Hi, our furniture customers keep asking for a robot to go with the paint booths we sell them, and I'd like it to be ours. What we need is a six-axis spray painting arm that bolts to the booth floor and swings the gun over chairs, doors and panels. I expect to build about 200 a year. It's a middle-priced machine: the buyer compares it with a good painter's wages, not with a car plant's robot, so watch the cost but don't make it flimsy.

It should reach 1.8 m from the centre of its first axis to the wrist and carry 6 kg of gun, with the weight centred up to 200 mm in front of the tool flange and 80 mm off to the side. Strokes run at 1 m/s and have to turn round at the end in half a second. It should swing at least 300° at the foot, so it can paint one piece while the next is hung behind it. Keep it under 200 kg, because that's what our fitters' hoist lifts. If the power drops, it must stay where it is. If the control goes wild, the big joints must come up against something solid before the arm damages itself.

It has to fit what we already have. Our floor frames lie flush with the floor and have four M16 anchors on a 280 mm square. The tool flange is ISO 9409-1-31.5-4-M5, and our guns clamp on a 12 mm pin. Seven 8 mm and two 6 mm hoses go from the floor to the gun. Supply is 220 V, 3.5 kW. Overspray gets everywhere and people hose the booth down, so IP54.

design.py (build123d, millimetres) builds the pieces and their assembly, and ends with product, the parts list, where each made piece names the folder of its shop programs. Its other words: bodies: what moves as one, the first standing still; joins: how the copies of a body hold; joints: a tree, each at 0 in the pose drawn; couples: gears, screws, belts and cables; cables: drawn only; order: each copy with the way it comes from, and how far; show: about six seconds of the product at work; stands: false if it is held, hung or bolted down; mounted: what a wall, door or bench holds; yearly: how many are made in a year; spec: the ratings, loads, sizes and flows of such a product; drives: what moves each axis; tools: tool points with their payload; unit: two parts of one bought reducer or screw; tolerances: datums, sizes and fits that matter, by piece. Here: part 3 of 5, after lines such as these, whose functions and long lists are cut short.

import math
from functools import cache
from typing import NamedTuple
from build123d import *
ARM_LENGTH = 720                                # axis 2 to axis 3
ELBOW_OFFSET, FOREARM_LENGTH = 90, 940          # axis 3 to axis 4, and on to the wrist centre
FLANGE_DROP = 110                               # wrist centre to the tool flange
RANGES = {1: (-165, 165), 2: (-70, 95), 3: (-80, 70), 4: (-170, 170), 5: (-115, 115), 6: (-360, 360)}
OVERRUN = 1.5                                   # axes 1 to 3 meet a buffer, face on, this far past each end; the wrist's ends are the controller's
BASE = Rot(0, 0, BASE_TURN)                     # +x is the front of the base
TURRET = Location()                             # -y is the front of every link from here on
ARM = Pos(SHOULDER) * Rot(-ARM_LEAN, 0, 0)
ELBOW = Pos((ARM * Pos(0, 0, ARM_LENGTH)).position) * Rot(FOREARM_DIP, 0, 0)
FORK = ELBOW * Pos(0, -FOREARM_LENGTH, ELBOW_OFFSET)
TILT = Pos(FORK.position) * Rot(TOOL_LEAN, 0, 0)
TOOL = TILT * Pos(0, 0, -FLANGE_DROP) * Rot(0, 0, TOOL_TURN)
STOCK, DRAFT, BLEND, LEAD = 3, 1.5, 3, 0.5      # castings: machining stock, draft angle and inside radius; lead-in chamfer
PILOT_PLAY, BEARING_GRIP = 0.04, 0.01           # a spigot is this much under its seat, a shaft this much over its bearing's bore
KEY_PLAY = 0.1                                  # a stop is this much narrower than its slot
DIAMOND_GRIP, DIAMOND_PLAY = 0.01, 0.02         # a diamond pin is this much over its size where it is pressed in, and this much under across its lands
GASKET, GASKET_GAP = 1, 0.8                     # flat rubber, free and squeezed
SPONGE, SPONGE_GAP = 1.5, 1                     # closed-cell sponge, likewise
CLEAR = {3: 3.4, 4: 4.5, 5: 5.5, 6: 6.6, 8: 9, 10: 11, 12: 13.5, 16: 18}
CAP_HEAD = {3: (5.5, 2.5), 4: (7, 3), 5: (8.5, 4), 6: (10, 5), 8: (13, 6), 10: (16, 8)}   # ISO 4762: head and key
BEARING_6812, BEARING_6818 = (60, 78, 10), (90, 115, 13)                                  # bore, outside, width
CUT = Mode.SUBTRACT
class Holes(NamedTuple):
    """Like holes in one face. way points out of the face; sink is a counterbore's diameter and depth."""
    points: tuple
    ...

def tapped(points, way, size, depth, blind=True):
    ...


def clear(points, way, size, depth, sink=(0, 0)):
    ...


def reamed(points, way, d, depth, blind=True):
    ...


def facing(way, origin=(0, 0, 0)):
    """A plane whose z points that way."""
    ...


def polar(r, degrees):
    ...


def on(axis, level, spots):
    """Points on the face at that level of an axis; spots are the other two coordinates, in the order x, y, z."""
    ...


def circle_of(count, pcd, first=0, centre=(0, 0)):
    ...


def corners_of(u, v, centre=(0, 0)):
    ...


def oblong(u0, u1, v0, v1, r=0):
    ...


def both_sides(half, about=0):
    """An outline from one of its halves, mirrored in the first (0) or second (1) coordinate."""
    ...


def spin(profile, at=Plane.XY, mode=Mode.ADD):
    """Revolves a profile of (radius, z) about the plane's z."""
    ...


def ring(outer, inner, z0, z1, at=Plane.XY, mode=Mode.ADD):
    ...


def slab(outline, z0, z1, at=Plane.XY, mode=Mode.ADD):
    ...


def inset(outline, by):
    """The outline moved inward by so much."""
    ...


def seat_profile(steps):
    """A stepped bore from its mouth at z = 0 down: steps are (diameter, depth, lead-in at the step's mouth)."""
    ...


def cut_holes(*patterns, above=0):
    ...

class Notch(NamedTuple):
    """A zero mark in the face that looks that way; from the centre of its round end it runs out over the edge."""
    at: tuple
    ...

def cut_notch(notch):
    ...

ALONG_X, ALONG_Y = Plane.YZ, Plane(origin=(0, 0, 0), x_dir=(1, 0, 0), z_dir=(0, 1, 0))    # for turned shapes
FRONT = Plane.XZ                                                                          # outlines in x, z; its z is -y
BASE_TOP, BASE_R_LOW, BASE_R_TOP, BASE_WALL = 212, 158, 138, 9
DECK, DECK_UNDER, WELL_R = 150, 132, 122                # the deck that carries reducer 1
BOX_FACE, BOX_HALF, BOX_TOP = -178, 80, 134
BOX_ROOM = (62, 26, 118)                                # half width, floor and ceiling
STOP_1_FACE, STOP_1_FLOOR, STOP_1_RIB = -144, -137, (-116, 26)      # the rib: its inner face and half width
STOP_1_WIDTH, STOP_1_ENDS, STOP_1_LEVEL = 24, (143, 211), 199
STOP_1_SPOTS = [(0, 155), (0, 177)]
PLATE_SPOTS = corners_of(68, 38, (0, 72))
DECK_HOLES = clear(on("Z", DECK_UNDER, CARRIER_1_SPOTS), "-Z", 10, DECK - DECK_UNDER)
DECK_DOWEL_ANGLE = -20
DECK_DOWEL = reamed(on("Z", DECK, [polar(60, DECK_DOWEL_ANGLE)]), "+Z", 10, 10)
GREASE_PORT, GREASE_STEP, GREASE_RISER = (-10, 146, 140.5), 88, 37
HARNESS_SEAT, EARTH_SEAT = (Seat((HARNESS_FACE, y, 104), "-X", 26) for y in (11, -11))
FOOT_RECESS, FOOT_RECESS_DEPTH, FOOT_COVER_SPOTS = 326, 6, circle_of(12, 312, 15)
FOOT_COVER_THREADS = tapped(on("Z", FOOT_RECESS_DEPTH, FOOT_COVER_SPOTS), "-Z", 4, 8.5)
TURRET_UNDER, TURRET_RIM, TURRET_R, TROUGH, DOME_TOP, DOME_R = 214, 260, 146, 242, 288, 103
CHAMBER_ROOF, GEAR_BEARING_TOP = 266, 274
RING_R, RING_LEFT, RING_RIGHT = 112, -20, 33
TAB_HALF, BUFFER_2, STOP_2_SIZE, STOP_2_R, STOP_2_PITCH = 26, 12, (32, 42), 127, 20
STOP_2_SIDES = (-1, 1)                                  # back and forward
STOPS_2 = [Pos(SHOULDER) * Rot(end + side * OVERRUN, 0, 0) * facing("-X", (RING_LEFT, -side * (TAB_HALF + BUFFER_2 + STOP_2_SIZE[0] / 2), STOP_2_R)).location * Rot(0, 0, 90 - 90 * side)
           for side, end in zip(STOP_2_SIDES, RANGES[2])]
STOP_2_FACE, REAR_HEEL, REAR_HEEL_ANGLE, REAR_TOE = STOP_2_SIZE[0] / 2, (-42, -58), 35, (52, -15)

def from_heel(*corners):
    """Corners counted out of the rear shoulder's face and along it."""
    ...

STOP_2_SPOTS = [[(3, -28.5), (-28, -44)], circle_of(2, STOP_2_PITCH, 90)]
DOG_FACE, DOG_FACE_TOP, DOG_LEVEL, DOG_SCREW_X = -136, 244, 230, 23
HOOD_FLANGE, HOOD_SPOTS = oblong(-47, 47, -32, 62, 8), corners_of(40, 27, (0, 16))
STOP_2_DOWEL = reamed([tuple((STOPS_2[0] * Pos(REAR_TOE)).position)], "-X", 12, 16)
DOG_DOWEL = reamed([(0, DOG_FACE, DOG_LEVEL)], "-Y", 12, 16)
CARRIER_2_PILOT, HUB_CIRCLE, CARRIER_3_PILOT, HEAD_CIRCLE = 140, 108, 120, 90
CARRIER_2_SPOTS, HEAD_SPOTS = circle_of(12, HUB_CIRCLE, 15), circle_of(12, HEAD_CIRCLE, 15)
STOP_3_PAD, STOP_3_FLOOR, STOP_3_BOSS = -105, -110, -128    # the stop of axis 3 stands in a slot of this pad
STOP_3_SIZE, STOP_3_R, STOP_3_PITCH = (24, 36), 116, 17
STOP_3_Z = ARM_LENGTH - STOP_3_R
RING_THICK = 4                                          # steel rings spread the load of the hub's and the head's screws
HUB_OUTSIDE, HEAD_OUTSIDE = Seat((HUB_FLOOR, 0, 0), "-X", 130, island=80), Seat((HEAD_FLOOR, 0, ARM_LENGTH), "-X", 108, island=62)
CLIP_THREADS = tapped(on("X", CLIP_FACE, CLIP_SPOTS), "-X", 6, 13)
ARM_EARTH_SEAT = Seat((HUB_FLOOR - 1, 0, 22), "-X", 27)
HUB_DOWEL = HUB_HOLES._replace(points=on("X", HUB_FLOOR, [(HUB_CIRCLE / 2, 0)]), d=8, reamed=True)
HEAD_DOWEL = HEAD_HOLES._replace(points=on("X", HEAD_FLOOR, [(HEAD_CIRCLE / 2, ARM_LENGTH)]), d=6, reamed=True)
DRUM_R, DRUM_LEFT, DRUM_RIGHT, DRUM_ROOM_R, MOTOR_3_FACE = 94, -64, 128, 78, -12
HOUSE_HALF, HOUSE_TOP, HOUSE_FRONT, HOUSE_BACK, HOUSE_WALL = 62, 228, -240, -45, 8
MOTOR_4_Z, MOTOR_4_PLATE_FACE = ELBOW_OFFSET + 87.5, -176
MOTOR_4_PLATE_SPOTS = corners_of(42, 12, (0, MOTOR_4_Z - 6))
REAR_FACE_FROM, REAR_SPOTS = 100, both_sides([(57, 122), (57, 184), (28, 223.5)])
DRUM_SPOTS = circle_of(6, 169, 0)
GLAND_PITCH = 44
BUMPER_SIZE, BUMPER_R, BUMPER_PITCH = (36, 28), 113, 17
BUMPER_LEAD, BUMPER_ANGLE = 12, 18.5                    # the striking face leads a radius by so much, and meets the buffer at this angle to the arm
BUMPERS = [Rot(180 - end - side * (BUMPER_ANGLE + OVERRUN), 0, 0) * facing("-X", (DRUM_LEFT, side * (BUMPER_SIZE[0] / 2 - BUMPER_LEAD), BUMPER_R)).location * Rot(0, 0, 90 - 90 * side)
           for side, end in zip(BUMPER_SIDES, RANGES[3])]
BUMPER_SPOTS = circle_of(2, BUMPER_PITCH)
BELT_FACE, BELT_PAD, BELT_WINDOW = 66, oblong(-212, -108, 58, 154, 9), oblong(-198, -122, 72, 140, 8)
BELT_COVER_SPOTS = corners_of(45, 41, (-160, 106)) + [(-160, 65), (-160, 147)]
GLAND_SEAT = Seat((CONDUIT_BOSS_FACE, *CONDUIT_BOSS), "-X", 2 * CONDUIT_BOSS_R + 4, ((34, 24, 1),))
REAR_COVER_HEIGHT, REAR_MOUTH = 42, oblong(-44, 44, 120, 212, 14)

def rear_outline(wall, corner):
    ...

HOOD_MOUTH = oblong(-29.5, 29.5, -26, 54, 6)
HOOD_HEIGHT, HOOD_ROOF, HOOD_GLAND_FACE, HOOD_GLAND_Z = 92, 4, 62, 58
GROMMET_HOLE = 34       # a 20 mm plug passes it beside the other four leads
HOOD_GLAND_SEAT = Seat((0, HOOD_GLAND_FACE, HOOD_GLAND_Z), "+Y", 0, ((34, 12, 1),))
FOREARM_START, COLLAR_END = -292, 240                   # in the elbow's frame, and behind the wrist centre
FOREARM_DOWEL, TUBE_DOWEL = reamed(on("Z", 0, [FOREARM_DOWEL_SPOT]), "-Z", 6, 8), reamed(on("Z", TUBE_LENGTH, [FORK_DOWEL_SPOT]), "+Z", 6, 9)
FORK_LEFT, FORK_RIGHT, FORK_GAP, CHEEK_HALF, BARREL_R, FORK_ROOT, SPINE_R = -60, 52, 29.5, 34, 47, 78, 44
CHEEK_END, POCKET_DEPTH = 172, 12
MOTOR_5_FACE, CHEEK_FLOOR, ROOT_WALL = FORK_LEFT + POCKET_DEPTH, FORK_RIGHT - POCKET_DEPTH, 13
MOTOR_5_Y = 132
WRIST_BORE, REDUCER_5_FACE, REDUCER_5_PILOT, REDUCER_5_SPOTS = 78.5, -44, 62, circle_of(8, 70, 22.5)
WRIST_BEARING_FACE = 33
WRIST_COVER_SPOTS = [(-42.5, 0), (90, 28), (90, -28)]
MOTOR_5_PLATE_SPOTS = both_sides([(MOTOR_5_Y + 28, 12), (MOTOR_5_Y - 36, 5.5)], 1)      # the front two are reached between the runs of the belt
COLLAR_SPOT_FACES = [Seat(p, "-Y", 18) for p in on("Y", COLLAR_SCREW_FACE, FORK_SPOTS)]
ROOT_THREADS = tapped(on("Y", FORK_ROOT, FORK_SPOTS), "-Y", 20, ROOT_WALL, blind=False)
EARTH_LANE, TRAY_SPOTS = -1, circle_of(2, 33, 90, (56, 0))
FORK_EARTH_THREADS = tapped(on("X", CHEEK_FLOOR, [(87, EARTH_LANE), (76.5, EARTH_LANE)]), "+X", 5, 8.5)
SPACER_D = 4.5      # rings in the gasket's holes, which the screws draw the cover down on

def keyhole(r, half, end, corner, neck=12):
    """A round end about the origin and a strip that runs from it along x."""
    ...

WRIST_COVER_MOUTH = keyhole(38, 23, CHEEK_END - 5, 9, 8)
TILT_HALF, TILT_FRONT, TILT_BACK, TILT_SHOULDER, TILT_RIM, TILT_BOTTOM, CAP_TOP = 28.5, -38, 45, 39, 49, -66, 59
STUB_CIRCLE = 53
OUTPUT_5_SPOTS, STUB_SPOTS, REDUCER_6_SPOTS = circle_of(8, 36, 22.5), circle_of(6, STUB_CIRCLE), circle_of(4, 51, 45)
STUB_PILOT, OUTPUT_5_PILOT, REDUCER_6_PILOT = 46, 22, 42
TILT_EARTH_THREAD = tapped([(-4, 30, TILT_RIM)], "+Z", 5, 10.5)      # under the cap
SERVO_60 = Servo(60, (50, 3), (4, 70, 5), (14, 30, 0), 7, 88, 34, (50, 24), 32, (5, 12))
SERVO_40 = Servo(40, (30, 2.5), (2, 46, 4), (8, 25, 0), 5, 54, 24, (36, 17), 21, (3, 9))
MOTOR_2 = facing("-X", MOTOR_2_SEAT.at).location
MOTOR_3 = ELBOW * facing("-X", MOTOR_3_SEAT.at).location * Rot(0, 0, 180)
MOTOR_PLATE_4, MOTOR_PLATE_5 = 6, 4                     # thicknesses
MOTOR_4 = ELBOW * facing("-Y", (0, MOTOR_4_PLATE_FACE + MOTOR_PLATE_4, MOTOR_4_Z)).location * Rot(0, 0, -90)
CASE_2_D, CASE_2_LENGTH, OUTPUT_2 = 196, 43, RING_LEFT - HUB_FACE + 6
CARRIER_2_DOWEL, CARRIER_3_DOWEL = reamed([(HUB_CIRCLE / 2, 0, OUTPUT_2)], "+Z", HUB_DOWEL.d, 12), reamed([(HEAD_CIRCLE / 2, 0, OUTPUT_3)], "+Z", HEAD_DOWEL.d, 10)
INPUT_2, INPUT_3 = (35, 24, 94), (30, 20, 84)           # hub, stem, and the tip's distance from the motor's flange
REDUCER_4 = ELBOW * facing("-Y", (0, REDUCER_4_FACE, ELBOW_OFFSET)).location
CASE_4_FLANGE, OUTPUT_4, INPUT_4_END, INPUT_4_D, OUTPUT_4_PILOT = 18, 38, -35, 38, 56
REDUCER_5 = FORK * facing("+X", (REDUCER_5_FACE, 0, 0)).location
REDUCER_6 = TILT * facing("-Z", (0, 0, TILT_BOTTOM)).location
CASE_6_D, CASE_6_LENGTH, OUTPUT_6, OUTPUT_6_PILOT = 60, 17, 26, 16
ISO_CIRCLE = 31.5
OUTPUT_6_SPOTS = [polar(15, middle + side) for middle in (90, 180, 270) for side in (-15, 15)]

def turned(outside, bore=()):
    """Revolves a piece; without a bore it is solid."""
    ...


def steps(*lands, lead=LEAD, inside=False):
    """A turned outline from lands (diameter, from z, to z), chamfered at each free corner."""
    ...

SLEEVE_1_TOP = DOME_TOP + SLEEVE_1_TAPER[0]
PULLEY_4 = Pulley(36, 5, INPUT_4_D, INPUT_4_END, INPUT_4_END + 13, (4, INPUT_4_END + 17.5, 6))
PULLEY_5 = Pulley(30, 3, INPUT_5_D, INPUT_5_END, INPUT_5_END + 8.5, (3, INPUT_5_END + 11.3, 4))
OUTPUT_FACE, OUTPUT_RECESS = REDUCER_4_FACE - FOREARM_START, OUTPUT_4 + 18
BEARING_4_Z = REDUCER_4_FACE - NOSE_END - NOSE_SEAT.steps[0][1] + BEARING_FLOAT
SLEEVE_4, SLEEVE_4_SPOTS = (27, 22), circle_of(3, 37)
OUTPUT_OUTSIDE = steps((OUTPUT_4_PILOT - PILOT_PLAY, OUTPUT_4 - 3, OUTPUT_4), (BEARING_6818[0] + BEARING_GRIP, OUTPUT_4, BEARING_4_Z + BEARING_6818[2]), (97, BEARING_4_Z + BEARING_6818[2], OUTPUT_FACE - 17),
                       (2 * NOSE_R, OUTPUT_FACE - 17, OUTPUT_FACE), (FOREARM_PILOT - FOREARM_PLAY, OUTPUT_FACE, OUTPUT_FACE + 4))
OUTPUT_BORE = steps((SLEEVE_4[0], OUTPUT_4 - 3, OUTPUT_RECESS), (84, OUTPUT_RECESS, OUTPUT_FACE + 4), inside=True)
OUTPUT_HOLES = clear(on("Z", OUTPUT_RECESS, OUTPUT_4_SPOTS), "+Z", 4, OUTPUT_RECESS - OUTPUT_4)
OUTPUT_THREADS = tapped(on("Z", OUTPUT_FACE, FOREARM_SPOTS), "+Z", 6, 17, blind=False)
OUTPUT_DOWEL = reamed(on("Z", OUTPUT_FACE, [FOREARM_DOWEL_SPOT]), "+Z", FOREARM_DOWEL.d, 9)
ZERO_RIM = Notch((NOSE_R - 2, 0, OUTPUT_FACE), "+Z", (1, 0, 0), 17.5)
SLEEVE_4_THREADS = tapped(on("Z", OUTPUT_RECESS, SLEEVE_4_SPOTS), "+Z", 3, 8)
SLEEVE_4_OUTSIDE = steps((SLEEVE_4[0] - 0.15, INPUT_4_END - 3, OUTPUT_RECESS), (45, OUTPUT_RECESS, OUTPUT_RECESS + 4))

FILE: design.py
SLEEVE_4_BORE = steps((SLEEVE_4[1], INPUT_4_END - 3, OUTPUT_RECESS + 4), inside=True)
SLEEVE_4_HOLES = clear(on("Z", OUTPUT_RECESS + 4, SLEEVE_4_SPOTS), "+Z", 3, 4)


def make_output_flange():
    with BuildPart() as flange:
        turned(OUTPUT_OUTSIDE, OUTPUT_BORE)
        cut_holes(OUTPUT_HOLES, OUTPUT_THREADS, OUTPUT_DOWEL, SLEEVE_4_THREADS)
        cut_notch(ZERO_RIM)
    return flange.part


def make_axis_4_sleeve():
    with BuildPart() as sleeve:
        turned(SLEEVE_4_OUTSIDE, SLEEVE_4_BORE)
        cut_holes(SLEEVE_4_HOLES)
    return sleeve.part


# Axis 5: the hollow stub shaft, z = 0 on the tilt body
STUB = TILT * facing("+X", (TILT_HALF, 0, 0)).location
STUB_SHOULDER = WRIST_BEARING_FACE + BEARING_6812[2] - TILT_HALF
STUB_END, STUB_HOLLOW, SPOOL_ANGLE = STUB_SHOULDER + 3, 38, 60
STUB_OUTSIDE = steps((STUB_PILOT - PILOT_PLAY, -3, 0), (BEARING_6812[0] + BEARING_GRIP, 0, STUB_SHOULDER), (65, STUB_SHOULDER, STUB_END))
STUB_BORE = steps((STUB_HOLLOW, -3, STUB_END), inside=True)
STUB_HOLES = clear(on("Z", STUB_END, STUB_SPOTS), "+Z", 3, STUB_END, (6, 3.2))
SPOOL_THREADS = tapped(on("Z", STUB_END, circle_of(2, STUB_CIRCLE, SPOOL_ANGLE + 90)), "+Z", 3, 7)


def make_stub_shaft():
    with BuildPart() as stub:
        turned(STUB_OUTSIDE, STUB_BORE)
        cut_holes(STUB_HOLES, SPOOL_THREADS)
    return stub.part


# Axis 6: the tool flange, ISO 9409-1-31.5-4-M5; z = 0 on its face, which looks along +z
FLANGE = TOOL * Rot(180, 0, 0)
FLANGE_BACK = OUTPUT_6 - TILT_BOTTOM - FLANGE_DROP
ISO_SPOTS, ISO_PIN = circle_of(4, ISO_CIRCLE, 45), (ISO_CIRCLE / 2, 0)
FLANGE_OUTSIDE = steps((44, FLANGE_BACK, -3), (40, -3, 0))
ISO_RECESS = 20
FLANGE_BORE = steps((OUTPUT_6_PILOT, FLANGE_BACK, -5), (ISO_RECESS, -5, 0), inside=True)
ZERO_FLANGE = Notch((0, -22.6, 0), "+Z", (0, -1, 0), 9)
FLANGE_HOLES = clear(on("Z", 0, OUTPUT_6_SPOTS), "+Z", 3, -FLANGE_BACK, (6, 4))
FLANGE_THREADS = tapped(on("Z", 0, ISO_SPOTS), "+Z", 5, 10)
FLANGE_PIN = Holes(on("Z", 0, [ISO_PIN]), "+Z", 5, -FLANGE_BACK, reamed=True)


def make_tool_flange():
    with BuildPart() as flange:
        turned(FLANGE_OUTSIDE, FLANGE_BORE)
        cut_holes(FLANGE_HOLES, FLANGE_THREADS, FLANGE_PIN)
        cut_notch(ZERO_FLANGE)
    return flange.part


# ================================================================ gun bracket, in the tool's frame: it hangs toward -z
BRACKET_LEFT, BRACKET_RIGHT, BRACKET_HALF, BRACKET_END, BRACKET_PLATE = -33, 25, 24, -206, 10
TOP_OUTLINE = oblong(BRACKET_LEFT, BRACKET_RIGHT, -BRACKET_HALF - 1.5, BRACKET_HALF + 1.5, 1)
POST_X, GUN_Z, GUN_PLATE_TOP, GUN_PLATE_THICK = BRACKET_LEFT + BRACKET_PLATE / 2, -179, -143, 5
POST_SPOTS, GUN_PLATE_SPOTS = [(POST_X, y) for y in (-17, 0, 17)], corners_of(16, 15, (0, GUN_Z - 4))
GUARD_THICK, GUARD_RIGHT, GUARD_SCREW_Z = 1.5, 14, (-49, -160)
GUARD_TOP, GUARD_WINDOW, GUARD_WINDOW_R = -BRACKET_PLATE - 1, (-29, -5, -98, -77), 8
TOP_SPIGOT = (ISO_RECESS - 0.02, 4)                     # centres the bracket in the flange's recess
TOP_FLANGE_HOLES = clear(on("Z", -BRACKET_PLATE, ISO_SPOTS), "-Z", 5, BRACKET_PLATE, (9.5, 5.5))
TOP_PIN = Holes(on("Z", 0, [ISO_PIN]), "+Z", 4.97, BRACKET_PLATE, reamed=True)
TOP_POST_HOLES = clear(on("Z", 0, POST_SPOTS), "+Z", 4, BRACKET_PLATE, (7.6, 4.5))
POST_OUTLINE = oblong(-BRACKET_HALF, BRACKET_HALF, BRACKET_END, -BRACKET_PLATE)
POST_THREADS = tapped(on("Z", -BRACKET_PLATE, POST_SPOTS), "+Z", 4, 12)
POST_HOLES = Holes(on("X", BRACKET_LEFT, [(0, -46), (0, -72)]), "-X", 8, BRACKET_PLATE)
POST_PIN_HOLE = Holes(on("X", BRACKET_LEFT, [(0, GUN_Z)]), "-X", 12, BRACKET_PLATE)
POST_SLOTS = [oblong(y - 3.3, y + 3.3, -126, -102, 3.3) for y in (-16, 0, 16)]
GUN_PLATE_THREADS = tapped(on("X", BRACKET_LEFT, GUN_PLATE_SPOTS), "-X", 4, BRACKET_PLATE, blind=False)
GUARD_THREADS = [tapped(on("Y", -BRACKET_HALF, [(POST_X, GUARD_SCREW_Z[0])]), "-Y", 4, 8), tapped(on("Y", BRACKET_HALF, [(POST_X, z) for z in GUARD_SCREW_Z]), "+Y", 4, 8)]
GUN_PLATE_OUTLINE = oblong(-BRACKET_HALF, BRACKET_HALF, BRACKET_END, GUN_PLATE_TOP, 1)
GUN_PLATE_HOLES = [(*spot, CLEAR[4] + 0.5) for spot in GUN_PLATE_SPOTS] + [(0, GUN_Z, CLEAR[6])]
GUN_PIN_OUTSIDE = steps((26, 0, 4), (12, 4, 26))
GUN_PIN_THREAD = tapped([(0, 0, 0)], "-Z", 6, 14)


def make_bracket_top():
    with BuildPart() as plate:
        slab(TOP_OUTLINE, -BRACKET_PLATE, 0)
        ring(TOP_SPIGOT[0], 0, 0, TOP_SPIGOT[1])
        chamfer(plate.faces().sort_by(Axis.Z)[-1].edges(), LEAD)
        cut_holes(TOP_FLANGE_HOLES, TOP_PIN, TOP_POST_HOLES)
    return plate.part


def make_bracket_post():
    with BuildPart() as post:
        slab(POST_OUTLINE, BRACKET_LEFT, BRACKET_LEFT + BRACKET_PLATE, ALONG_X)
        for slot in POST_SLOTS:
            slab(slot, BRACKET_LEFT, BRACKET_LEFT + BRACKET_PLATE, ALONG_X, CUT)
        cut_holes(POST_THREADS, POST_HOLES, POST_PIN_HOLE, GUN_PLATE_THREADS, *GUARD_THREADS)
    return post.part


def make_bracket_guard():
    with BuildPart() as guard:
        t, outer = GUARD_THICK, BRACKET_HALF + GUARD_THICK
        slab(both_sides([(GUARD_RIGHT, outer, 2 * t), (BRACKET_LEFT, outer), (BRACKET_LEFT, BRACKET_HALF), (GUARD_RIGHT - t, BRACKET_HALF, t)], 1), BRACKET_END, GUARD_TOP)
        slab(oblong(*GUARD_WINDOW, GUARD_WINDOW_R), BRACKET_HALF, outer, FRONT, CUT)
        cut_holes(*(clear(holes.points, holes.way, 4, 0.1) for holes in GUARD_THREADS), above=t)
    return guard.part


def make_gun_pin():
    with BuildPart() as pin:
        turned(GUN_PIN_OUTSIDE)
        cut_holes(GUN_PIN_THREAD)
    return pin.part

# ================================================================ flat pieces, cut from sheet: lying on z = 0
class Flat(NamedTuple):
    thickness: float
    outline: object     # corners, or a diameter
    rounds: tuple = ()  # x, y, diameter
    windows: tuple = ()
    threads: tuple = ()


def flat_piece(flat):
    with BuildPart() as piece:
        if isinstance(flat.outline, list):
            slab(flat.outline, 0, flat.thickness)
        else:
            ring(flat.outline, 0, 0, flat.thickness)
        for x, y, d in flat.rounds:
            ring(d, 0, 0, flat.thickness, facing("+Z", (x, y, 0)), CUT)
        for window in flat.windows:
            slab(window, 0, flat.thickness, mode=CUT)
        cut_holes(*flat.threads)
    return piece.part


def sized(spots, d):
    return [(*spot, d) for spot in spots]


def through(thickness, spots, size):
    return tapped(on("Z", thickness, spots), "+Z", size, thickness, blind=False)


def slots(spots, half_x, half_y):
    return [oblong(x - half_x, x + half_x, y - half_y, y + half_y, min(half_x, half_y)) for x, y in spots]


# The connector plate takes the battery board and two bulkhead housings: size 16B (103 x 32 holes) for power, 10B (83 x 32) for the encoders
PLATE_THICK, PLATE_MIDDLE, SOCKET_Y, STANDOFF = 4, 72, 38, 10
PLATE = BASE * facing("+X", (BOX_FACE - GASKET_GAP - PLATE_THICK, 0, 0)).location
PLATE_OUTLINE = oblong(-75, 75, 14, 130, 6)
SOCKET_PLACES = [(-SOCKET_Y, 51.5), (SOCKET_Y, 41.5)]   # the middle, and half the pitch of the holes
SOCKET_SPOTS = [spot for y, half in SOCKET_PLACES for spot in corners_of(16, half, (y, PLATE_MIDDLE))]
BOARD_SIZE, BOARD_THICK, BOARD_SPOTS = (38, 88), 1.6, corners_of(14, 39)
HOLDER_AT, HOLDER_SPOTS = (-6, 24), [(0, 21.25), (-12, -25.25)]     # Keystone 2460 holder for an AA cell
STANDOFF_SPOTS = [(x, y + PLATE_MIDDLE) for x, y in BOARD_SPOTS]
CONNECTOR_PLATE = Flat(PLATE_THICK, PLATE_OUTLINE, sized(PLATE_SPOTS, CLEAR[5]), [oblong(y - 17.5, y + 17.5, PLATE_MIDDLE - half + 8.5, PLATE_MIDDLE + half - 8.5, 2) for y, half in SOCKET_PLACES],
                       [through(PLATE_THICK, SOCKET_SPOTS, 4), through(PLATE_THICK, STANDOFF_SPOTS, 3)])
PLATE_GASKET = Flat(GASKET, PLATE_OUTLINE, sized(PLATE_SPOTS, CLEAR[5]), [oblong(-BOX_ROOM[0], BOX_ROOM[0], *BOX_ROOM[1:], 10)])
BOARD = Flat(BOARD_THICK, oblong(-BOARD_SIZE[0] / 2, BOARD_SIZE[0] / 2, -BOARD_SIZE[1] / 2, BOARD_SIZE[1] / 2, 2), sized(BOARD_SPOTS, 3.2) + sized(HOLDER_SPOTS, 2.65))
# Motor plates, slotted to tension the belts
PLATE_4_SPOTS = [(x, z - MOTOR_4_Z) for x, z in MOTOR_4_PLATE_SPOTS]
MOTOR_4_PLATE = Flat(MOTOR_PLATE_4, both_sides([(51.5, -31, 3), (51.5, 14, 3), (39, 32, 3)]), [(0, 0, SERVO_60.pilot[0] + 0.3)], slots(PLATE_4_SPOTS, 3.3, 6),
                     [through(MOTOR_PLATE_4, circle_of(4, SERVO_60.holes[1], 45), 5)])
PLATE_5_SPOTS = [(MOTOR_5_Y - y, z) for y, z in MOTOR_5_PLATE_SPOTS]
MOTOR_5_PLATE = Flat(MOTOR_PLATE_5, oblong(-34, 43.5, -20.5, 20.5, 7), [(0, 0, SERVO_40.pilot[0] + 0.3)], slots(PLATE_5_SPOTS, 3.5, 2.25), [through(MOTOR_PLATE_5, circle_of(2, SERVO_40.holes[1], 45), 4)])
BELT_COVER = Flat(3, BELT_PAD, sized(BELT_COVER_SPOTS, CLEAR[4]))
BELT_GASKET = BELT_COVER._replace(thickness=GASKET, windows=[BELT_WINDOW])
FOOT_COVER = Flat(2, FOOT_RECESS - 2, sized(FOOT_COVER_SPOTS, CLEAR[4]))
FOOT_GASKET = FOOT_COVER._replace(thickness=GASKET, rounds=[*FOOT_COVER.rounds, (0, 0, 2 * (BASE_R_LOW - BASE_WALL))])
HUB_RING = Flat(RING_THICK, HUB_CIRCLE + 20, [*sized(CARRIER_2_SPOTS, CLEAR[10]), (0, 0, HUB_CIRCLE - 24)])
HEAD_RING = Flat(RING_THICK, HEAD_CIRCLE + 17, [*sized(HEAD_SPOTS, CLEAR[8]), (0, 0, HEAD_CIRCLE - 20)])
GUN_PLATE = Flat(GUN_PLATE_THICK, GUN_PLATE_OUTLINE, GUN_PLATE_HOLES)
DRUM_GASKET = Flat(GASKET, 2 * DRUM_R - 4, [(0, 0, 2 * DRUM_ROOM_R - 6), *sized(DRUM_SPOTS, CLEAR[5])])
REAR_GASKET = Flat(GASKET, rear_outline(-1, 8), sized(REAR_SPOTS, CLEAR[4]), [REAR_MOUTH])
WRIST_GASKET = Flat(SPONGE, keyhole(BARREL_R, CHEEK_HALF - 1, CHEEK_END, 12), sized(WRIST_COVER_SPOTS, SPACER_D), [inset(WRIST_COVER_MOUTH, -0.4)])
HOOD_GASKET = Flat(GASKET, HOOD_FLANGE, sized(HOOD_SPOTS, CLEAR[5]), [HOOD_MOUTH])
# Three ribbons cross axis 5. At each end a rubber U is put over them and pushed into a pocket narrower than itself
RIBBON, RIBBON_WIDTH = 1.2, 7.6
GRIP_LENGTH, GRIP_WIDTH, GRIP_SLOT, GRIP_POCKET = 12, 10, 3.2, 9.4
RIBBON_GRIP = Flat(8, both_sides([(GRIP_LENGTH / 2, GRIP_WIDTH / 2, 1), (-GRIP_LENGTH / 2, GRIP_WIDTH / 2, 1), (-GRIP_LENGTH / 2, GRIP_SLOT / 2), (RIBBON_WIDTH / 2, GRIP_SLOT / 2)], 1))


def wedge(radii, angle, lead, width):
    """A buffer for the side of a stop of that width, between two radii. The face that strikes it leads, by so much, a radius at that angle."""
    (near, far), turn = radii, math.radians(angle)
    inner, outer = (r * math.tan(turn) - lead / math.cos(turn) - width / 2 for r in radii)
    return Flat(WEDGE_HEIGHT, [(0, 0), (far - near, 0), (far - near, outer, 2), (0, inner, 2)])


TONGUE_HALF, WEDGE_HEIGHT, WEDGE_1_RADII, WEDGE_3_RADII = 14, 20, (148, 173), (100, 127)
SMALL_BUFFER = wedge(WEDGE_1_RADII, 180 - RANGES[1][1] - OVERRUN, TONGUE_HALF, STOP_1_WIDTH - KEY_PLAY)
ELBOW_BUFFER = wedge(WEDGE_3_RADII, BUMPER_ANGLE, BUMPER_LEAD, STOP_3_SIZE[0] - KEY_PLAY)
BUFFER_SPOTS = circle_of(2, 10, 90, (-15.5, 0))     # its two screws lie nearer the axis than the tab reaches, even with the rubber crushed
LARGE_BUFFER = Flat(BUFFER_2, oblong(-20, 20, -18, 18, 3), sized(BUFFER_SPOTS, CLEAR[3]))


def make_connector_plate():
    return flat_piece(CONNECTOR_PLATE)


def make_plate_gasket():
    return flat_piece(PLATE_GASKET)


def make_battery_board():
    return flat_piece(BOARD)


def make_motor_4_plate():
    return flat_piece(MOTOR_4_PLATE)


def make_motor_5_plate():
    return flat_piece(MOTOR_5_PLATE)


def make_belt_cover():
    return flat_piece(BELT_COVER)


def make_belt_gasket():
    return flat_piece(BELT_GASKET)


def make_foot_cover():
    return flat_piece(FOOT_COVER)


def make_foot_gasket():
    return flat_piece(FOOT_GASKET)


def make_ribbon_grip():
    return flat_piece(RIBBON_GRIP)


def make_hub_ring():
    return flat_piece(HUB_RING)


def make_head_ring():
    return flat_piece(HEAD_RING)


def make_gun_plate():
    return flat_piece(GUN_PLATE)


def make_drum_gasket():
    return flat_piece(DRUM_GASKET)


def make_rear_gasket():
    return flat_piece(REAR_GASKET)


def make_wrist_gasket():
    return flat_piece(WRIST_GASKET)


def make_hood_gasket():
    return flat_piece(HOOD_GASKET)


def make_large_buffer():
    return flat_piece(LARGE_BUFFER)


def make_small_buffer():
    return flat_piece(SMALL_BUFFER)


def make_elbow_buffer():
    return flat_piece(ELBOW_BUFFER)


# ================================================================ stop blocks: z = 0 on the face that they are screwed to
class Block(NamedTuple):
    outline: list
    height: float
    holes: Holes
    relief: tuple = ()  # an outline, and how far it is cut back from z = 0
    dowels: tuple = ()
    wings: tuple = ()   # outlines that are cut down to wing_height
    wing_height: float = 0
    threads: tuple = ()


def block(outline, height, spots, size, grip):
    return Block(outline, height, clear(on("Z", height, spots), "+Z", size, height, (CAP_HEAD[size][0] + 1, height - grip)))


def centred(width, length, r):
    return oblong(-width / 2, width / 2, -length / 2, length / 2, r)


STOP_1 = block(both_sides([((STOP_1_WIDTH - KEY_PLAY) / 2, STOP_1_LEVEL - z, r) for z, r in zip(STOP_1_ENDS, (9, 1))]), 37, [(y, STOP_1_LEVEL - z) for y, z in STOP_1_SPOTS], 10, 25)
DOG_HALF, DOG_WING, DOG_WING_THICK = DOG_FACE_TOP - DOG_LEVEL, 33, 15      # its tongue is long enough to cover the whole buffer
DOG = Block(both_sides([(TONGUE_HALF, -42, 2), (TONGUE_HALF, -DOG_HALF, 8.5), (DOG_WING, -DOG_HALF, 2), (DOG_WING, DOG_HALF, 2)]), 35,
            clear(on("Z", DOG_WING_THICK, circle_of(2, 2 * DOG_SCREW_X)), "+Z", 10, DOG_WING_THICK), relief=(oblong(-24, 24, -50, -DOG_HALF - 2), 12),
            dowels=[reamed([(0, 0, 0)], "-Z", DOG_DOWEL.d, 17)], wings=[oblong(side * TONGUE_HALF, side * (DOG_WING + 1), -25, DOG_HALF + 1) for side in (1, -1)], wing_height=DOG_WING_THICK)
STOP_2_HEIGHTS, BUFFER_2_LEVELS, STOP_2_GRIP = (58, 48), (40, 29), 33
# The two stops face opposite ways: axis 2 lies toward -y of the rear one and +y of the front one
BUFFER_2_THREADS = [tapped(on("X", STOP_2_FACE, [(-side * y, z + level) for y, z in BUFFER_SPOTS]), "+X", 3, 5) for side, level in zip(STOP_2_SIDES, BUFFER_2_LEVELS)]
STOP_2_BLOCK = block(centred(*STOP_2_SIZE, 1), STOP_2_HEIGHTS[1], STOP_2_SPOTS[1], 10, STOP_2_GRIP)._replace(threads=BUFFER_2_THREADS[1:])
# The rear stop is hollowed to pass the reducer's case, and its toe is low enough for the tab to pass over it.
# The heel's inner end is eased: the stop is swung on its dowel until the outer end bears, and then screwed down
REAR_STOP_R, TOE_END, TOE_HEIGHT = CASE_2_D / 2 + 2, REAR_TOE[0] + 15, 20
REAR_STOP_OUTLINE = [(TOE_END, REAR_STOP_R - STOP_2_R, 2), (TOE_END, 0, 4), (STOP_2_FACE + 4, STOP_2_SIZE[1] / 2, 4), (0, STOP_2_SIZE[1] / 2, 4), *from_heel((0, 24, 1), (KEY_PLAY, -18.5, 1)),
                     (4, REAR_STOP_R - STOP_2_R, REAR_STOP_R)]
REAR_STOP_2 = block(REAR_STOP_OUTLINE, STOP_2_HEIGHTS[0], STOP_2_SPOTS[0], 10, STOP_2_GRIP)._replace(
    dowels=[reamed([(*REAR_TOE, 0)], "-Z", STOP_2_DOWEL.d, 15)], wings=[oblong(STOP_2_FACE, TOE_END + 1, -38, 22)], wing_height=TOE_HEIGHT, threads=BUFFER_2_THREADS[:1])
STOP_3 = block(centred(STOP_3_SIZE[0] - KEY_PLAY, STOP_3_SIZE[1], 2), 29, circle_of(2, STOP_3_PITCH, 90), 8, 19)
BUMPER = block(centred(*BUMPER_SIZE, 2), 38, BUMPER_SPOTS, 8, 24)
STOP_1_AT = BASE * facing("-X", (STOP_1_FLOOR, 0, STOP_1_LEVEL)).location
DOG_AT = facing("-Y", (0, DOG_FACE, DOG_LEVEL)).location
STOP_3_AT = ARM * facing("+X", (STOP_3_FLOOR, 0, STOP_3_Z)).location
BUMPERS_AT = [ELBOW * dog for dog in BUMPERS]


def stop_block(b):
    with BuildPart() as stop:
        slab(b.outline, 0, b.height)
        if b.relief:
            slab(b.relief[0], 0, b.relief[1], mode=CUT)
        for wing in b.wings:
            slab(wing, b.wing_height, b.height, mode=CUT)
        cut_holes(b.holes, *b.dowels, *b.threads)
    return stop.part


def make_axis_1_stop():
    return stop_block(STOP_1)


def make_axis_1_dog():
    return stop_block(DOG)


def make_axis_2_stop():
    return stop_block(STOP_2_BLOCK)


def make_axis_2_rear_stop():
    return stop_block(REAR_STOP_2)


def make_axis_3_stop():
    return stop_block(STOP_3)


def make_axis_3_dog():
    return stop_block(BUMPER)


# ================================================================ standard parts, modelled simply
CONDUIT_D, SEALING_WASHER = 34.5, 1
CONDUIT_CLIP, HARNESS_CLIP_D = 34, 21       # each is smaller than what it holds, so that its rubber lining is squeezed: the harness packs into 22


def cap_screw(size, length):
    """ISO 4762."""
    with BuildPart() as screw:
        head, key = CAP_HEAD[size]
        spin([(0, -length), (size * 0.4, -length), (size / 2, size * 0.1 - length), (size / 2, 0), (head / 2, 0), (head / 2, size * 0.9), (head * 0.45, size), (0, size)])
        slab(circle_of(6, key / math.cos(math.radians(30))), size * 0.45, size, mode=CUT)
    return screw.part


def button_screw(size, length):
    """ISO 7380."""
    with BuildPart() as screw:
        spin([(0, -length), (size * 0.4, -length), (size / 2, size * 0.1 - length), (size / 2, 0), (size * 0.95, 0), (size * 0.95, size * 0.08), (size * 0.8, size * 0.3), (size * 0.4, size * 0.55), (0, size * 0.55)])
        slab(circle_of(6, size * 0.72), size * 0.2, size, mode=CUT)
    return screw.part


def sunk_head(size):
    """The cone of an ISO 10642 head, below z = 0."""
    return [(size / 2, -size * 0.62), (size * 1.12, 0), (0, 0)]


def sunk_screw(size, length):
    """ISO 10642."""
    with BuildPart() as screw:
        spin([(0, -length), (size * 0.4, -length), (size / 2, size * 0.1 - length), *sunk_head(size)])
        slab(circle_of(6, size * 0.77), -size * 0.37, 0, mode=CUT)
    return screw.part


def set_screw(size, length):
    """ISO 4026."""
    with BuildPart() as screw:
        spin([(0, -length), (size * 0.38, -length), (size / 2, size * 0.12 - length), (size / 2, 0), (0, 0)])
        slab(circle_of(6, size * 0.58), -size * 0.48, 0, mode=CUT)
    return screw.part


def dowel_pin(d, length, plain=0):
    """ISO 2338; or a diamond pin, which beyond its plain end keeps only two lands, across x."""
    with BuildPart() as dowel:
        turned(steps((d + DIAMOND_GRIP * bool(plain), 0, length), lead=d / 10))
        if plain:
            ring(d + 1, d - DIAMOND_PLAY, plain, length, mode=CUT)
            for side in (1, -1):
                slab(both_sides([(side * 0.36 * d, 0), (0, 0.75 * d), (side * d, 0.75 * d)], 1), plain, length, mode=CUT)
    return dowel.part


def plain_ring(outer, inner, thickness):
    with BuildPart() as washer:
        ring(outer, inner, 0, thickness)
    return washer.part


def make_earth_lug():
    with BuildPart() as lug:
        slab(oblong(-5, 5, -5, 12, 4), 0, 1)
        ring(5.3, 0, 0, 1, mode=CUT)
    return lug.part


def make_standoff():
    with BuildPart() as standoff:
        slab(circle_of(6, 6.3), 0, STANDOFF)
        ring(3, 0, -PLATE_THICK, 0)
        ring(3, 0, STANDOFF - 6, STANDOFF, mode=CUT)
    return standoff.part


def bulkhead_socket(half):
    """The housing with its insert, by half the pitch of its holes; z = 0 on the plate, the plug comes from +z."""
    with BuildPart() as socket:
        slab(centred(43, 2 * half + 10, 4), 0, 4)
        slab(centred(43, 2 * half - 10, 5), 4, 24)
        slab(centred(37, 2 * half - 16, 3), 14, 24, mode=CUT)
        slab(centred(34, 2 * half - 19, 2), -14, 0)
        cut_holes(clear(on("Z", 4, corners_of(16, half)), "+Z", 4, 4))
    return socket.part


def make_conduit_gland():
    with BuildPart() as gland:
        slab(oblong(-28, 28, -28, 28, 6), 0, 4)
        spin([(0, -4), (16.8, -4), (16.8, 4), (22, 4), (22, 22), (20, 28), (0, 28)])
        ring(CONDUIT_D + 0.1, 0, 6, 28, mode=CUT)
        ring(30, 0, -4, 6, mode=CUT)
        cut_holes(clear(on("Z", 4, corners_of(GLAND_PITCH / 2, GLAND_PITCH / 2)), "+Z", 5, 4))
    return gland.part


def lead_holes(places):
    """Cuts a hole for each lead, and the slit by which it is laid in with its plug on: its diameter, and its radius and angle in the bundle."""
    for d, r, degrees in places:
        ring(d, 0, -10, 10, facing("+Z", (*polar(r, degrees), 0)), CUT)
        slab(oblong(r, 20, -0.05, 0.05), -10, 10, Plane.XY.rotated((0, 0, degrees if r else degrees - 22.5)), CUT)


def sealing_insert(places):
    with BuildPart() as insert:
        ring(30.8, 0, -4, 4)
        lead_holes(places)
    return insert.part


def sealing_grommet(places):
    """For the hood's roof, which stands on z = 0."""
    with BuildPart() as grommet:
        neck, lip = GROMMET_HOLE / 2 + 0.2, GROMMET_HOLE / 2 + 2.5
        spin([(0, -2), (lip, -2, 1), (lip, 0), (neck, 0), (neck, HOOD_ROOF), (lip, HOOD_ROOF), (lip, HOOD_ROOF + 2, 1), (0, HOOD_ROOF + 2)])
        lead_holes(places)
    return grommet.part


def clip_middle(d):
    """How far the middle of a clip for that diameter lies beside its screw, and above the face."""
    return d / 2 + 11, d / 2 + 2.5


def pipe_clip(d, width=16):
    """DIN 3016 for M6, its screw on the origin, what it holds along y; band and lining are one"""
    with BuildPart() as clip:
        reach, rise = clip_middle(d)
        band = facing("+Y", (-reach, 0, rise))
        ring(2 * rise, 0, -width / 2, width / 2, band)
        slab(oblong(-reach, width / 2, -width / 2, width / 2), 0, 2)
        ring(d, 0, -width / 2, width / 2, band, CUT)
        ring(CLEAR[6], 0, 0, 2, mode=CUT)
    return clip.part


# Wire-to-wire connectors of 3 mm pitch in two rows: the harness comes from +z into the socket, the motor's lead from -z into the plug.
# Each lead runs up to the contacts; its single cores and terminals are not drawn
PAIR_HALF, PAIR_HEIGHT, PAIR_MOUTH, PAIR_CONTACT, WRIST_LEAD = 12.5, 8.4, -4, 3, 4


def plug_nose(poles, play=0):
    """One corner is cut off, as the key."""
    half, high = poles * 0.75 - 0.3 + play, PAIR_HEIGHT / 2 - 0.9 + play
    return [(-half, -high), (half - 2, -high), (half, 2 - high), (half, high), (-half, high)]


def wire_socket(poles):
    with BuildPart() as socket:
        slab(centred(poles * 1.5 + 1, PAIR_HEIGHT, 0.5), PAIR_MOUTH, PAIR_HALF)
        slab(plug_nose(poles, 0.05), PAIR_MOUTH, PAIR_CONTACT + 0.1, mode=CUT)
        slab([(PAIR_HEIGHT / 2, PAIR_MOUTH), (PAIR_HEIGHT / 2 + 1, -1), (PAIR_HEIGHT / 2, -1)], -1.5, 1.5, ALONG_X)      # the catch
        ring(WRIST_LEAD, 0, PAIR_CONTACT, PAIR_HALF, mode=CUT)
    return socket.part


def wire_plug(poles):
    with BuildPart() as plug:
        top = PAIR_HEIGHT / 2
        slab(centred(poles * 1.5 + 1, PAIR_HEIGHT, 0.5), -PAIR_HALF, PAIR_MOUTH)
        slab(plug_nose(poles), PAIR_MOUTH, PAIR_CONTACT)
        slab([(top, -8), (top + 1.3, -8), (top + 1.3, -12), (top + 2.3, -12), (top + 2.3, 1.5), (top + 0.3, 0.3), (top + 0.3, -0.95), (top + 1.3, -0.95), (top + 1.3, -6.5), (top, -6.5)], -2, 2, ALONG_X)    # the latch
        ring(WRIST_LEAD, 0, -PAIR_HALF, PAIR_CONTACT, mode=CUT)
    return plug.part


def make_root_plug():
    """DIN 906, M20 x 1.5; its taper is left off"""
    with BuildPart() as plug:
        turned(steps((20, -10, 0), lead=1))
        slab(circle_of(6, 10 / math.cos(math.radians(30))), -5, 0, mode=CUT)
    return plug.part


def grease_nipple(size):
    """DIN 71412 A."""
    with BuildPart() as nipple:
        slab(circle_of(6, (size + 1) / math.cos(math.radians(30))), 0, 3)
        spin([(0, -5), (size / 2, -5), (size / 2, 0), (3, 3), (2, 5), (2, 6), (3.25, 8), (2, 10), (0, 10)])
    return nipple.part


# ================================================================ lead guides under the right wrist cover, printed in nylon
# The ribbons lie on edge like a clock spring, between a spool that turns with the tilt body and a ring that stands with the fork
SPOOL_FLOOR, SPOOL_HUB_R, SPOOL_FLANGE_R, SPOOL_NOSE, SPOOL_SLOT, SPOOL_PLAY = 2, 13, 25, 4, 4, 0.6
COIL_WIDTH, COIL_ROOF, COIL_WALL_R, COIL_WALL = 8.4, 1.1, 35, 1.5
COIL_FLOOR = TILT_HALF + STUB_END + SPOOL_FLOOR
COIL_X = COIL_FLOOR + COIL_WIDTH / 2
# The tray, in the fork's frame: that ring, a bed on the cheek's floor, and on two rails a deck over the encoder of motor 5
TRAY_HALF, TRAY_RAIL, TRAY_BED, TRAY_BED_END, TRAY_DECK, TRAY_DECK_START = 21.7, 2.7, 46, 93.5, (47.8, 49.5), 115
TRAY_GRIP = Plane((COIL_X, 50, 2), x_dir=(-1, 0, 0), z_dir=(0, *polar(1, 36)))
TRAY_HOLES = clear(on("X", TRAY_BED, TRAY_SPOTS), "+X", 3, TRAY_BED - CHEEK_FLOOR)
# Power and encoder pair of motor 5 snap onto the deck, those of motor 6 onto the bed; the earth lugs lie between the latter
CRADLES = {(axis, which): Plane((floor + PAIR_HEIGHT / 2, y, z), x_dir=(0, 0, 1), z_dir=(0, 1, 0))
           for axis, floor, y, lanes in ((5, TRAY_DECK[1], 129, (-9, 8.5)), (6, TRAY_BED, 79.5, (-15, 13.5))) for which, z in enumerate(lanes)}
POLES, CRADLE_ARM, CRADLE_BARB, CRADLE_PLAY = (6, 8), 1, 0.4, 0.1
# At the deck's end a bar is screwed home over the five leads that twist with axis 4. Their grooves are too shallow by the pinch
EARTH_WIRE = 3.5
CLAMP_LANES = {(6, 0): -18.5, (5, 0): -9, (8, 0): EARTH_LANE, (5, 1): 8.5, (6, 1): 18.5}
CLAMP_X, CLAMP_ENDS, CLAMP_THICK, CLAMP_PINCH = TRAY_DECK[1] + PAIR_HEIGHT / 2, (143, 151), 3.5, 0.6
CLAMP_SPOTS = circle_of(2, 27, 90, (sum(CLAMP_ENDS) / 2, 0))
CLAMP_TOP = CLAMP_X + CLAMP_THICK
CLAMP_HOLES = clear(on("X", CLAMP_TOP, CLAMP_SPOTS), "+X", 3, CLAMP_TOP - TRAY_DECK[0])
INSERT_HOLES = Holes(on("X", TRAY_DECK[0], CLAMP_SPOTS), "-X", 4, 4)


def heat_set_insert():
    with BuildPart() as insert:
        ring(INSERT_HOLES.d, 3, -INSERT_HOLES.depth, 0)
    return insert.part


def make_lead_spool():
    """z = 0 on the stub shaft. The ribbons are laid in through the slot; over the grip they are folded, and leave round the hub's nose."""
    with BuildPart() as spool:
        top, slot = SPOOL_FLOOR + COIL_WIDTH, oblong(-RIBBON_WIDTH / 2 - 1, COIL_WALL_R, -SPOOL_SLOT / 2, SPOOL_SLOT / 2)
        ring(2 * SPOOL_HUB_R, 0, SPOOL_FLOOR, top)
        slab(slot, 0, top, mode=CUT)
        fillet(spool.edges().filter_by(Axis.Z).group_by(Axis.X)[-1], SPOOL_NOSE)
        ring(2 * SPOOL_FLANGE_R, 0, top, top + COIL_ROOF)
        turned(steps((STUB_HOLLOW - 0.4, -RIBBON_GRIP.thickness, 0), (2 * (COIL_WALL_R - SPOOL_PLAY), 0, SPOOL_FLOOR)))
        slab(slot, -RIBBON_GRIP.thickness, top + COIL_ROOF, mode=CUT)
        slab(centred(GRIP_LENGTH, GRIP_POCKET, 0), -RIBBON_GRIP.thickness, 0, mode=CUT)
        for spot in circle_of(2, STUB_CIRCLE, 90):
            spin([(0, sunk_head(3)[0][1]), *sunk_head(3)], facing("+Z", (*spot, SPOOL_FLOOR)), CUT)
            ring(CLEAR[3], 0, 0, SPOOL_FLOOR, facing("+Z", (*spot, 0)), CUT)
            ring(2 * sunk_head(3)[1][0] + SPOOL_PLAY, 0, top, top + COIL_ROOF, facing("+Z", (*spot, 0)), CUT)
    return spool.part


def cradle(at, poles):
    """Two barbed arms hold a pair's socket down, between two low end stops."""
    side, high = (poles * 1.5 + 1) / 2 + CRADLE_PLAY, PAIR_HEIGHT / 2
    for s in (1, -1):
        arm = [(side, -high), (side + CRADLE_ARM, -high), (side + CRADLE_ARM, high + 1.2), (side + CRADLE_PLAY, high + 1.2), (side - CRADLE_PLAY - CRADLE_BARB, high), (side, high)]
        slab([(s * u, v) for u, v in arm], 0, 8, at)
        slab(oblong(-side, side, -high, 1.5 - high), s * (PAIR_HALF + CRADLE_PLAY), s * (PAIR_HALF + 1.5), at)


def cut_clamp_grooves():
    for (axis, _), z in CLAMP_LANES.items():
        d = EARTH_WIRE if axis == 8 else WRIST_LEAD
        slab(centred(d - CLAMP_PINCH, d, (d - CLAMP_PINCH) / 2), *CLAMP_ENDS, facing("+Y", (CLAMP_X, 0, z)), CUT)
    cut_holes(CLAMP_HOLES)


def make_lead_tray():
    with BuildPart() as tray:
        under, roof, outer = WRIST_BEARING_FACE + BEARING_6812[2] + 1, COIL_FLOOR + COIL_WIDTH, COIL_WALL_R + COIL_WALL
        pilot, eye = BEARING_6812[1] / 2 - 0.2, SPOOL_FLANGE_R + SPOOL_PLAY
        spin([(COIL_WALL_R, under), (pilot, under), (pilot, COIL_FLOOR), (outer, COIL_FLOOR), (outer, roof + COIL_ROOF, 2), (eye, roof + COIL_ROOF), (eye, roof), (COIL_WALL_R, roof, 0.5)], ALONG_X)
        slab([(0, 0), polar(60, -55), polar(60, 5)], TRAY_BED, roof + COIL_ROOF, ALONG_X, CUT)      # the ribbons' way out
        with BuildPart():
            slab(oblong(0, TRAY_BED_END, -TRAY_HALF, TRAY_HALF), CHEEK_FLOOR, TRAY_BED, ALONG_X)
            spin(seat_profile([(BEARING_6812[1] + 1, under - CHEEK_FLOOR, 0), (2 * outer, TRAY_BED - CHEEK_FLOOR, 0)]), facing("-X", (CHEEK_FLOOR, 0, 0)), CUT)
        slab(oblong(TRAY_DECK_START, CLAMP_ENDS[1], -TRAY_HALF, TRAY_HALF), *TRAY_DECK, ALONG_X)
        for s in (1, -1):
            slab([(CHEEK_FLOOR, TRAY_BED_END), (TRAY_BED + 1, TRAY_BED_END), (TRAY_DECK[1], TRAY_DECK_START), (TRAY_DECK[1], CLAMP_ENDS[1]), (CHEEK_FLOOR, CLAMP_ENDS[1])],
                 s * (TRAY_HALF - TRAY_RAIL), s * TRAY_HALF)
        slab(oblong(*CLAMP_ENDS, -TRAY_HALF, TRAY_HALF), TRAY_DECK[1], CLAMP_X, ALONG_X)
        slab(oblong(61, TRAY_DECK_START - 5, EARTH_LANE - 6, EARTH_LANE + 6, 3), CHEEK_FLOOR, TRAY_BED, ALONG_X, CUT)
        end, side, foot = RIBBON_GRIP.thickness / 2, GRIP_POCKET / 2 + 2, COIL_X - TRAY_BED + 1
        slab(oblong(-GRIP_LENGTH / 2, foot, -side, side), -end - 1.2, end + 1.2, TRAY_GRIP)
        slab(centred(GRIP_LENGTH, GRIP_POCKET, 0), -end, end, TRAY_GRIP, CUT)
        slab(centred(GRIP_LENGTH, GRIP_POCKET - 3, 0), -end - 1.2, end + 1.2, TRAY_GRIP, CUT)
        for (_, which), at in CRADLES.items():
            cradle(at, POLES[which])
        cut_clamp_grooves()
        cut_holes(TRAY_HOLES, INSERT_HOLES)
    return tray.part


def make_lead_clamp():
    with BuildPart() as bar:
        slab([(CLAMP_TOP - CLAMP_THICK, -TRAY_HALF), (CLAMP_TOP, -TRAY_HALF, 2), (CLAMP_TOP, TRAY_HALF, 2), (CLAMP_TOP - CLAMP_THICK, TRAY_HALF)], *CLAMP_ENDS, ALONG_Y)
        cut_clamp_grooves()
    return bar.part


# ================================================================ where the pieces sit
CARRIER_2 = ARM * facing("-X", (RING_LEFT, 0, 0)).location
CARRIER_3 = ARM * facing("-X", (DRUM_LEFT, 0, ARM_LENGTH)).location
OUTPUT_5_AT = TILT * facing("+X", (REDUCER_5_FACE, 0, 0)).location
OUTPUT_6_AT = FLANGE * Pos(0, 0, FLANGE_BACK - OUTPUT_6)
HOOD = Pos(0, 0, DOME_TOP + GASKET_GAP)
DRUM_COVER = ELBOW * facing("+X", (DRUM_RIGHT + GASKET_GAP, 0, 0)).location
REAR_COVER = ELBOW * Plane((0, HOUSE_BACK + GASKET_GAP, 0), x_dir=(-1, 0, 0), z_dir=(0, 1, 0)).location
TUBE = ELBOW * facing("-Y", (0, FOREARM_START, ELBOW_OFFSET)).location
WRIST_COVERS = [FORK * facing("-X", (FORK_LEFT - SPONGE_GAP, 0, 0)).location, FORK * facing("+X", (FORK_RIGHT + SPONGE_GAP, 0, 0)).location]
UNDER_COVER = Pos(0, 0, -(GASKET + GASKET_GAP) / 2)     # a gasket, squeezed alike from both sides
PLATE_4_AT = MOTOR_4 * Rot(0, 0, 90)
BELT_COVER_AT = ELBOW * facing("+X", (BELT_FACE + GASKET_GAP, 0, 0)).location
HUB_RING_AT, HEAD_RING_AT = (ARM * facing("-X", seat.at).location for seat in (HUB_OUTSIDE, HEAD_OUTSIDE))
INPUT_6_AT = REDUCER_6 * Rot(0, 0, 90)
COLLAR_WASHER = (16, 8.4, 1.6)
COLLAR_WASHERS = [FORK * facing(seat.way, seat.at).location for seat in COLLAR_SPOT_FACES]
ROOT_PLUGS = [FORK * facing("-Y", point).location for point in ROOT_THREADS.points]
GUN_PLATE_AT = TOOL * facing("+X", (BRACKET_LEFT - GUN_PLATE_THICK, 0, 0)).location
GLANDS = [HOOD * facing("+Y", HOOD_GLAND_SEAT.at).location, ELBOW * facing("-X", GLAND_SEAT.at).location]
SOCKETS = [PLATE * Pos(y, PLATE_MIDDLE, 0) * Rot(180, 0, 0) for y, _ in SOCKET_PLACES]
BOARD_AT = PLATE * Pos(0, PLATE_MIDDLE, PLATE_THICK + STANDOFF)

CLIPS = [ARM * facing("-X", point).location for point in CLIP_THREADS.points]
HARNESS_CLIP = BASE * Plane(HARNESS_SEAT.at, x_dir=(0, 0, 1), z_dir=(-1, 0, 0)).location
FOOT_COVER_AT = BASE * facing("-Z", (0, 0, FOOT_RECESS_DEPTH - GASKET_GAP)).location
BUSHES = [BASE * facing(way, (0, 0, z)).location for way, z in (("+Z", SLEEVE_1_TOP), ("-Z", DECK_UNDER))]
SPOOL = STUB * Pos(0, 0, STUB_END) * Rot(0, 0, SPOOL_ANGLE)
GRIPS = [SPOOL * Pos(0, 0, -RIBBON_GRIP.thickness), FORK * TRAY_GRIP.location * Pos(0, 0, -RIBBON_GRIP.thickness / 2)]
# An earth lug's wire leaves along its y
EARTH = BASE * facing("-X", EARTH_SEAT.at).location * Rot(0, 0, 90)
ARM_EARTH = ARM * facing("-X", ARM_EARTH_SEAT.at).location * Rot(0, 0, 180)
FORK_EARTHS = [FORK * facing("+X", point).location * Rot(0, 0, turn) for point, turn in zip(FORK_EARTH_THREADS.points, (-90, 90))]
TILT_EARTH = TILT * Pos(TILT_EARTH_THREAD.points[0]) * Rot(0, 0, -90)
NIPPLE_1 = BASE * facing("+Y", GREASE_PORT).location
PAIRS = {pair: FORK * at.location for pair, at in CRADLES.items()}
INPUT_TIPS = [MOTOR_2 * Pos(0, 0, INPUT_2[2]), MOTOR_3 * Pos(0, 0, INPUT_3[2])]
BEARING_1_AT = Pos(0, 0, GEAR_BEARING_TOP - BEARING_6812[2])
BEARING_4_AT = REDUCER_4 * Pos(0, 0, BEARING_4_Z)
BEARING_5_AT = FORK * facing("+X", (WRIST_BEARING_FACE, 0, 0)).location
BELT_4_AT = REDUCER_4 * Pos(0, 0, (PULLEY_4.z0 + PULLEY_4.z1) / 2) * Rot(0, 0, 90)
BELT_5_AT = REDUCER_5 * Pos(0, 0, (PULLEY_5.z0 + PULLEY_5.z1) / 2)
LARGE_BUFFERS = [stop * facing("+X", (STOP_2_FACE, 0, level)).location * Rot(0, 0, 90 + 90 * side) for stop, side, level in zip(STOPS_2, STOP_2_SIDES, BUFFER_2_LEVELS)]


def both_wedges(axis, near, width):
    """The buffers on the two sides of a stop, which lies along x from the joint's axis."""
    return [axis * Rot(turn, 0, 0) * Pos(near, (width - KEY_PLAY) / 2, -WEDGE_HEIGHT / 2) for turn in (0, 180)]


SMALL_BUFFERS = both_wedges(BASE * Pos(0, 0, STOP_1_LEVEL) * Rot(0, 0, 180), WEDGE_1_RADII[0], STOP_1_WIDTH)
ELBOW_BUFFERS = both_wedges(STOP_3_AT * Pos(0, STOP_3_R, 18) * Rot(0, 0, -90), WEDGE_3_RADII[0], STOP_3_SIZE[0])


def bottomed(frame, holes):
    """Where a dowel stands in that hole."""
    return frame * facing(holes.way, holes.points[0]).location * Pos(0, 0, -holes.depth)


FLANGE_PIN_SEAT = 8
# name: diameter, length, link, place
DOWELS = {
    "Deck dowel": (DECK_DOWEL.d, 20, "base", bottomed(BASE, DECK_DOWEL) * Rot(0, 0, DECK_DOWEL_ANGLE)),
    "Dog dowel": (DOG_DOWEL.d, 32, "turret", bottomed(TURRET, DOG_DOWEL)),
    "Stop dowel": (STOP_2_DOWEL.d, 30, "turret", bottomed(TURRET, STOP_2_DOWEL)),
    "Hub dowel": (HUB_DOWEL.d, 30, "lower arm", bottomed(CARRIER_2, CARRIER_2_DOWEL)),
    "Head dowel": (HEAD_DOWEL.d, 24, "lower arm", bottomed(CARRIER_3, CARRIER_3_DOWEL)),
    "Forearm dowel": (OUTPUT_DOWEL.d, 16, "forearm", bottomed(REDUCER_4, OUTPUT_DOWEL)),
    "Collar dowel": (TUBE_DOWEL.d, 16, "forearm", bottomed(TUBE, TUBE_DOWEL)),
    "Flange dowel": (FLANGE_PIN.d, 16, "flange", TOOL * Pos(*ISO_PIN, -FLANGE_PIN_SEAT)),
}
# Beside a close pilot these are diamond pins, so that they only clock; name: the length that is pressed in
DIAMONDS = {"Deck dowel": DECK_DOWEL.depth, "Hub dowel": CARRIER_2_DOWEL.depth, "Head dowel": CARRIER_3_DOWEL.depth, "Collar dowel": TUBE_DOWEL.depth, "Flange dowel": FLANGE_PIN_SEAT}


def dowel(name):
    d, length, _, place = DOWELS[name]
    return place * dowel_pin(d, length, DIAMONDS.get(name, 0))


def seated(frame, holes, lift=0):
    """Where the heads lie in those holes."""
    return [frame * facing(holes.way, point).location * Pos(0, 0, lift - holes.sink[1]) for point in holes.points]


def on_flat(frame, pulley, across):
    """A set screw with its tip on the shaft's flat."""
    return [frame * facing("+X", (across / 2 - 0.76 + pulley.screw[2], 0, pulley.screw[1])).location]


# name: standard, size, length, link, places. Cap screws are class 12.9; those of reducers, motors and stops are tightened to their torque with thread lock,
# and where a head or its washer bears on aluminium to that of class 8.8. Plugs and the tilt cap go on with sealant, which is not drawn
SCREWS = {
    "Deck screw": ("ISO4762", 10, 35, "base", seated(BASE, DECK_HOLES)),
    "Foot cover screw": ("ISO7380", 4, 10, "base", seated(BASE, FOOT_COVER_THREADS, FOOT_COVER.thickness + GASKET_GAP)),
    "Earth screw": ("ISO4762", 5, 10, "base", [EARTH * Pos(0, 0, 1)]),
    "Harness clip screw": ("ISO4762", 6, 12, "base", [HARNESS_CLIP * Pos(0, 0, 2)]),
    "Axis 1 stop screw": ("ISO4762", 10, 45, "base", seated(STOP_1_AT, STOP_1.holes)),
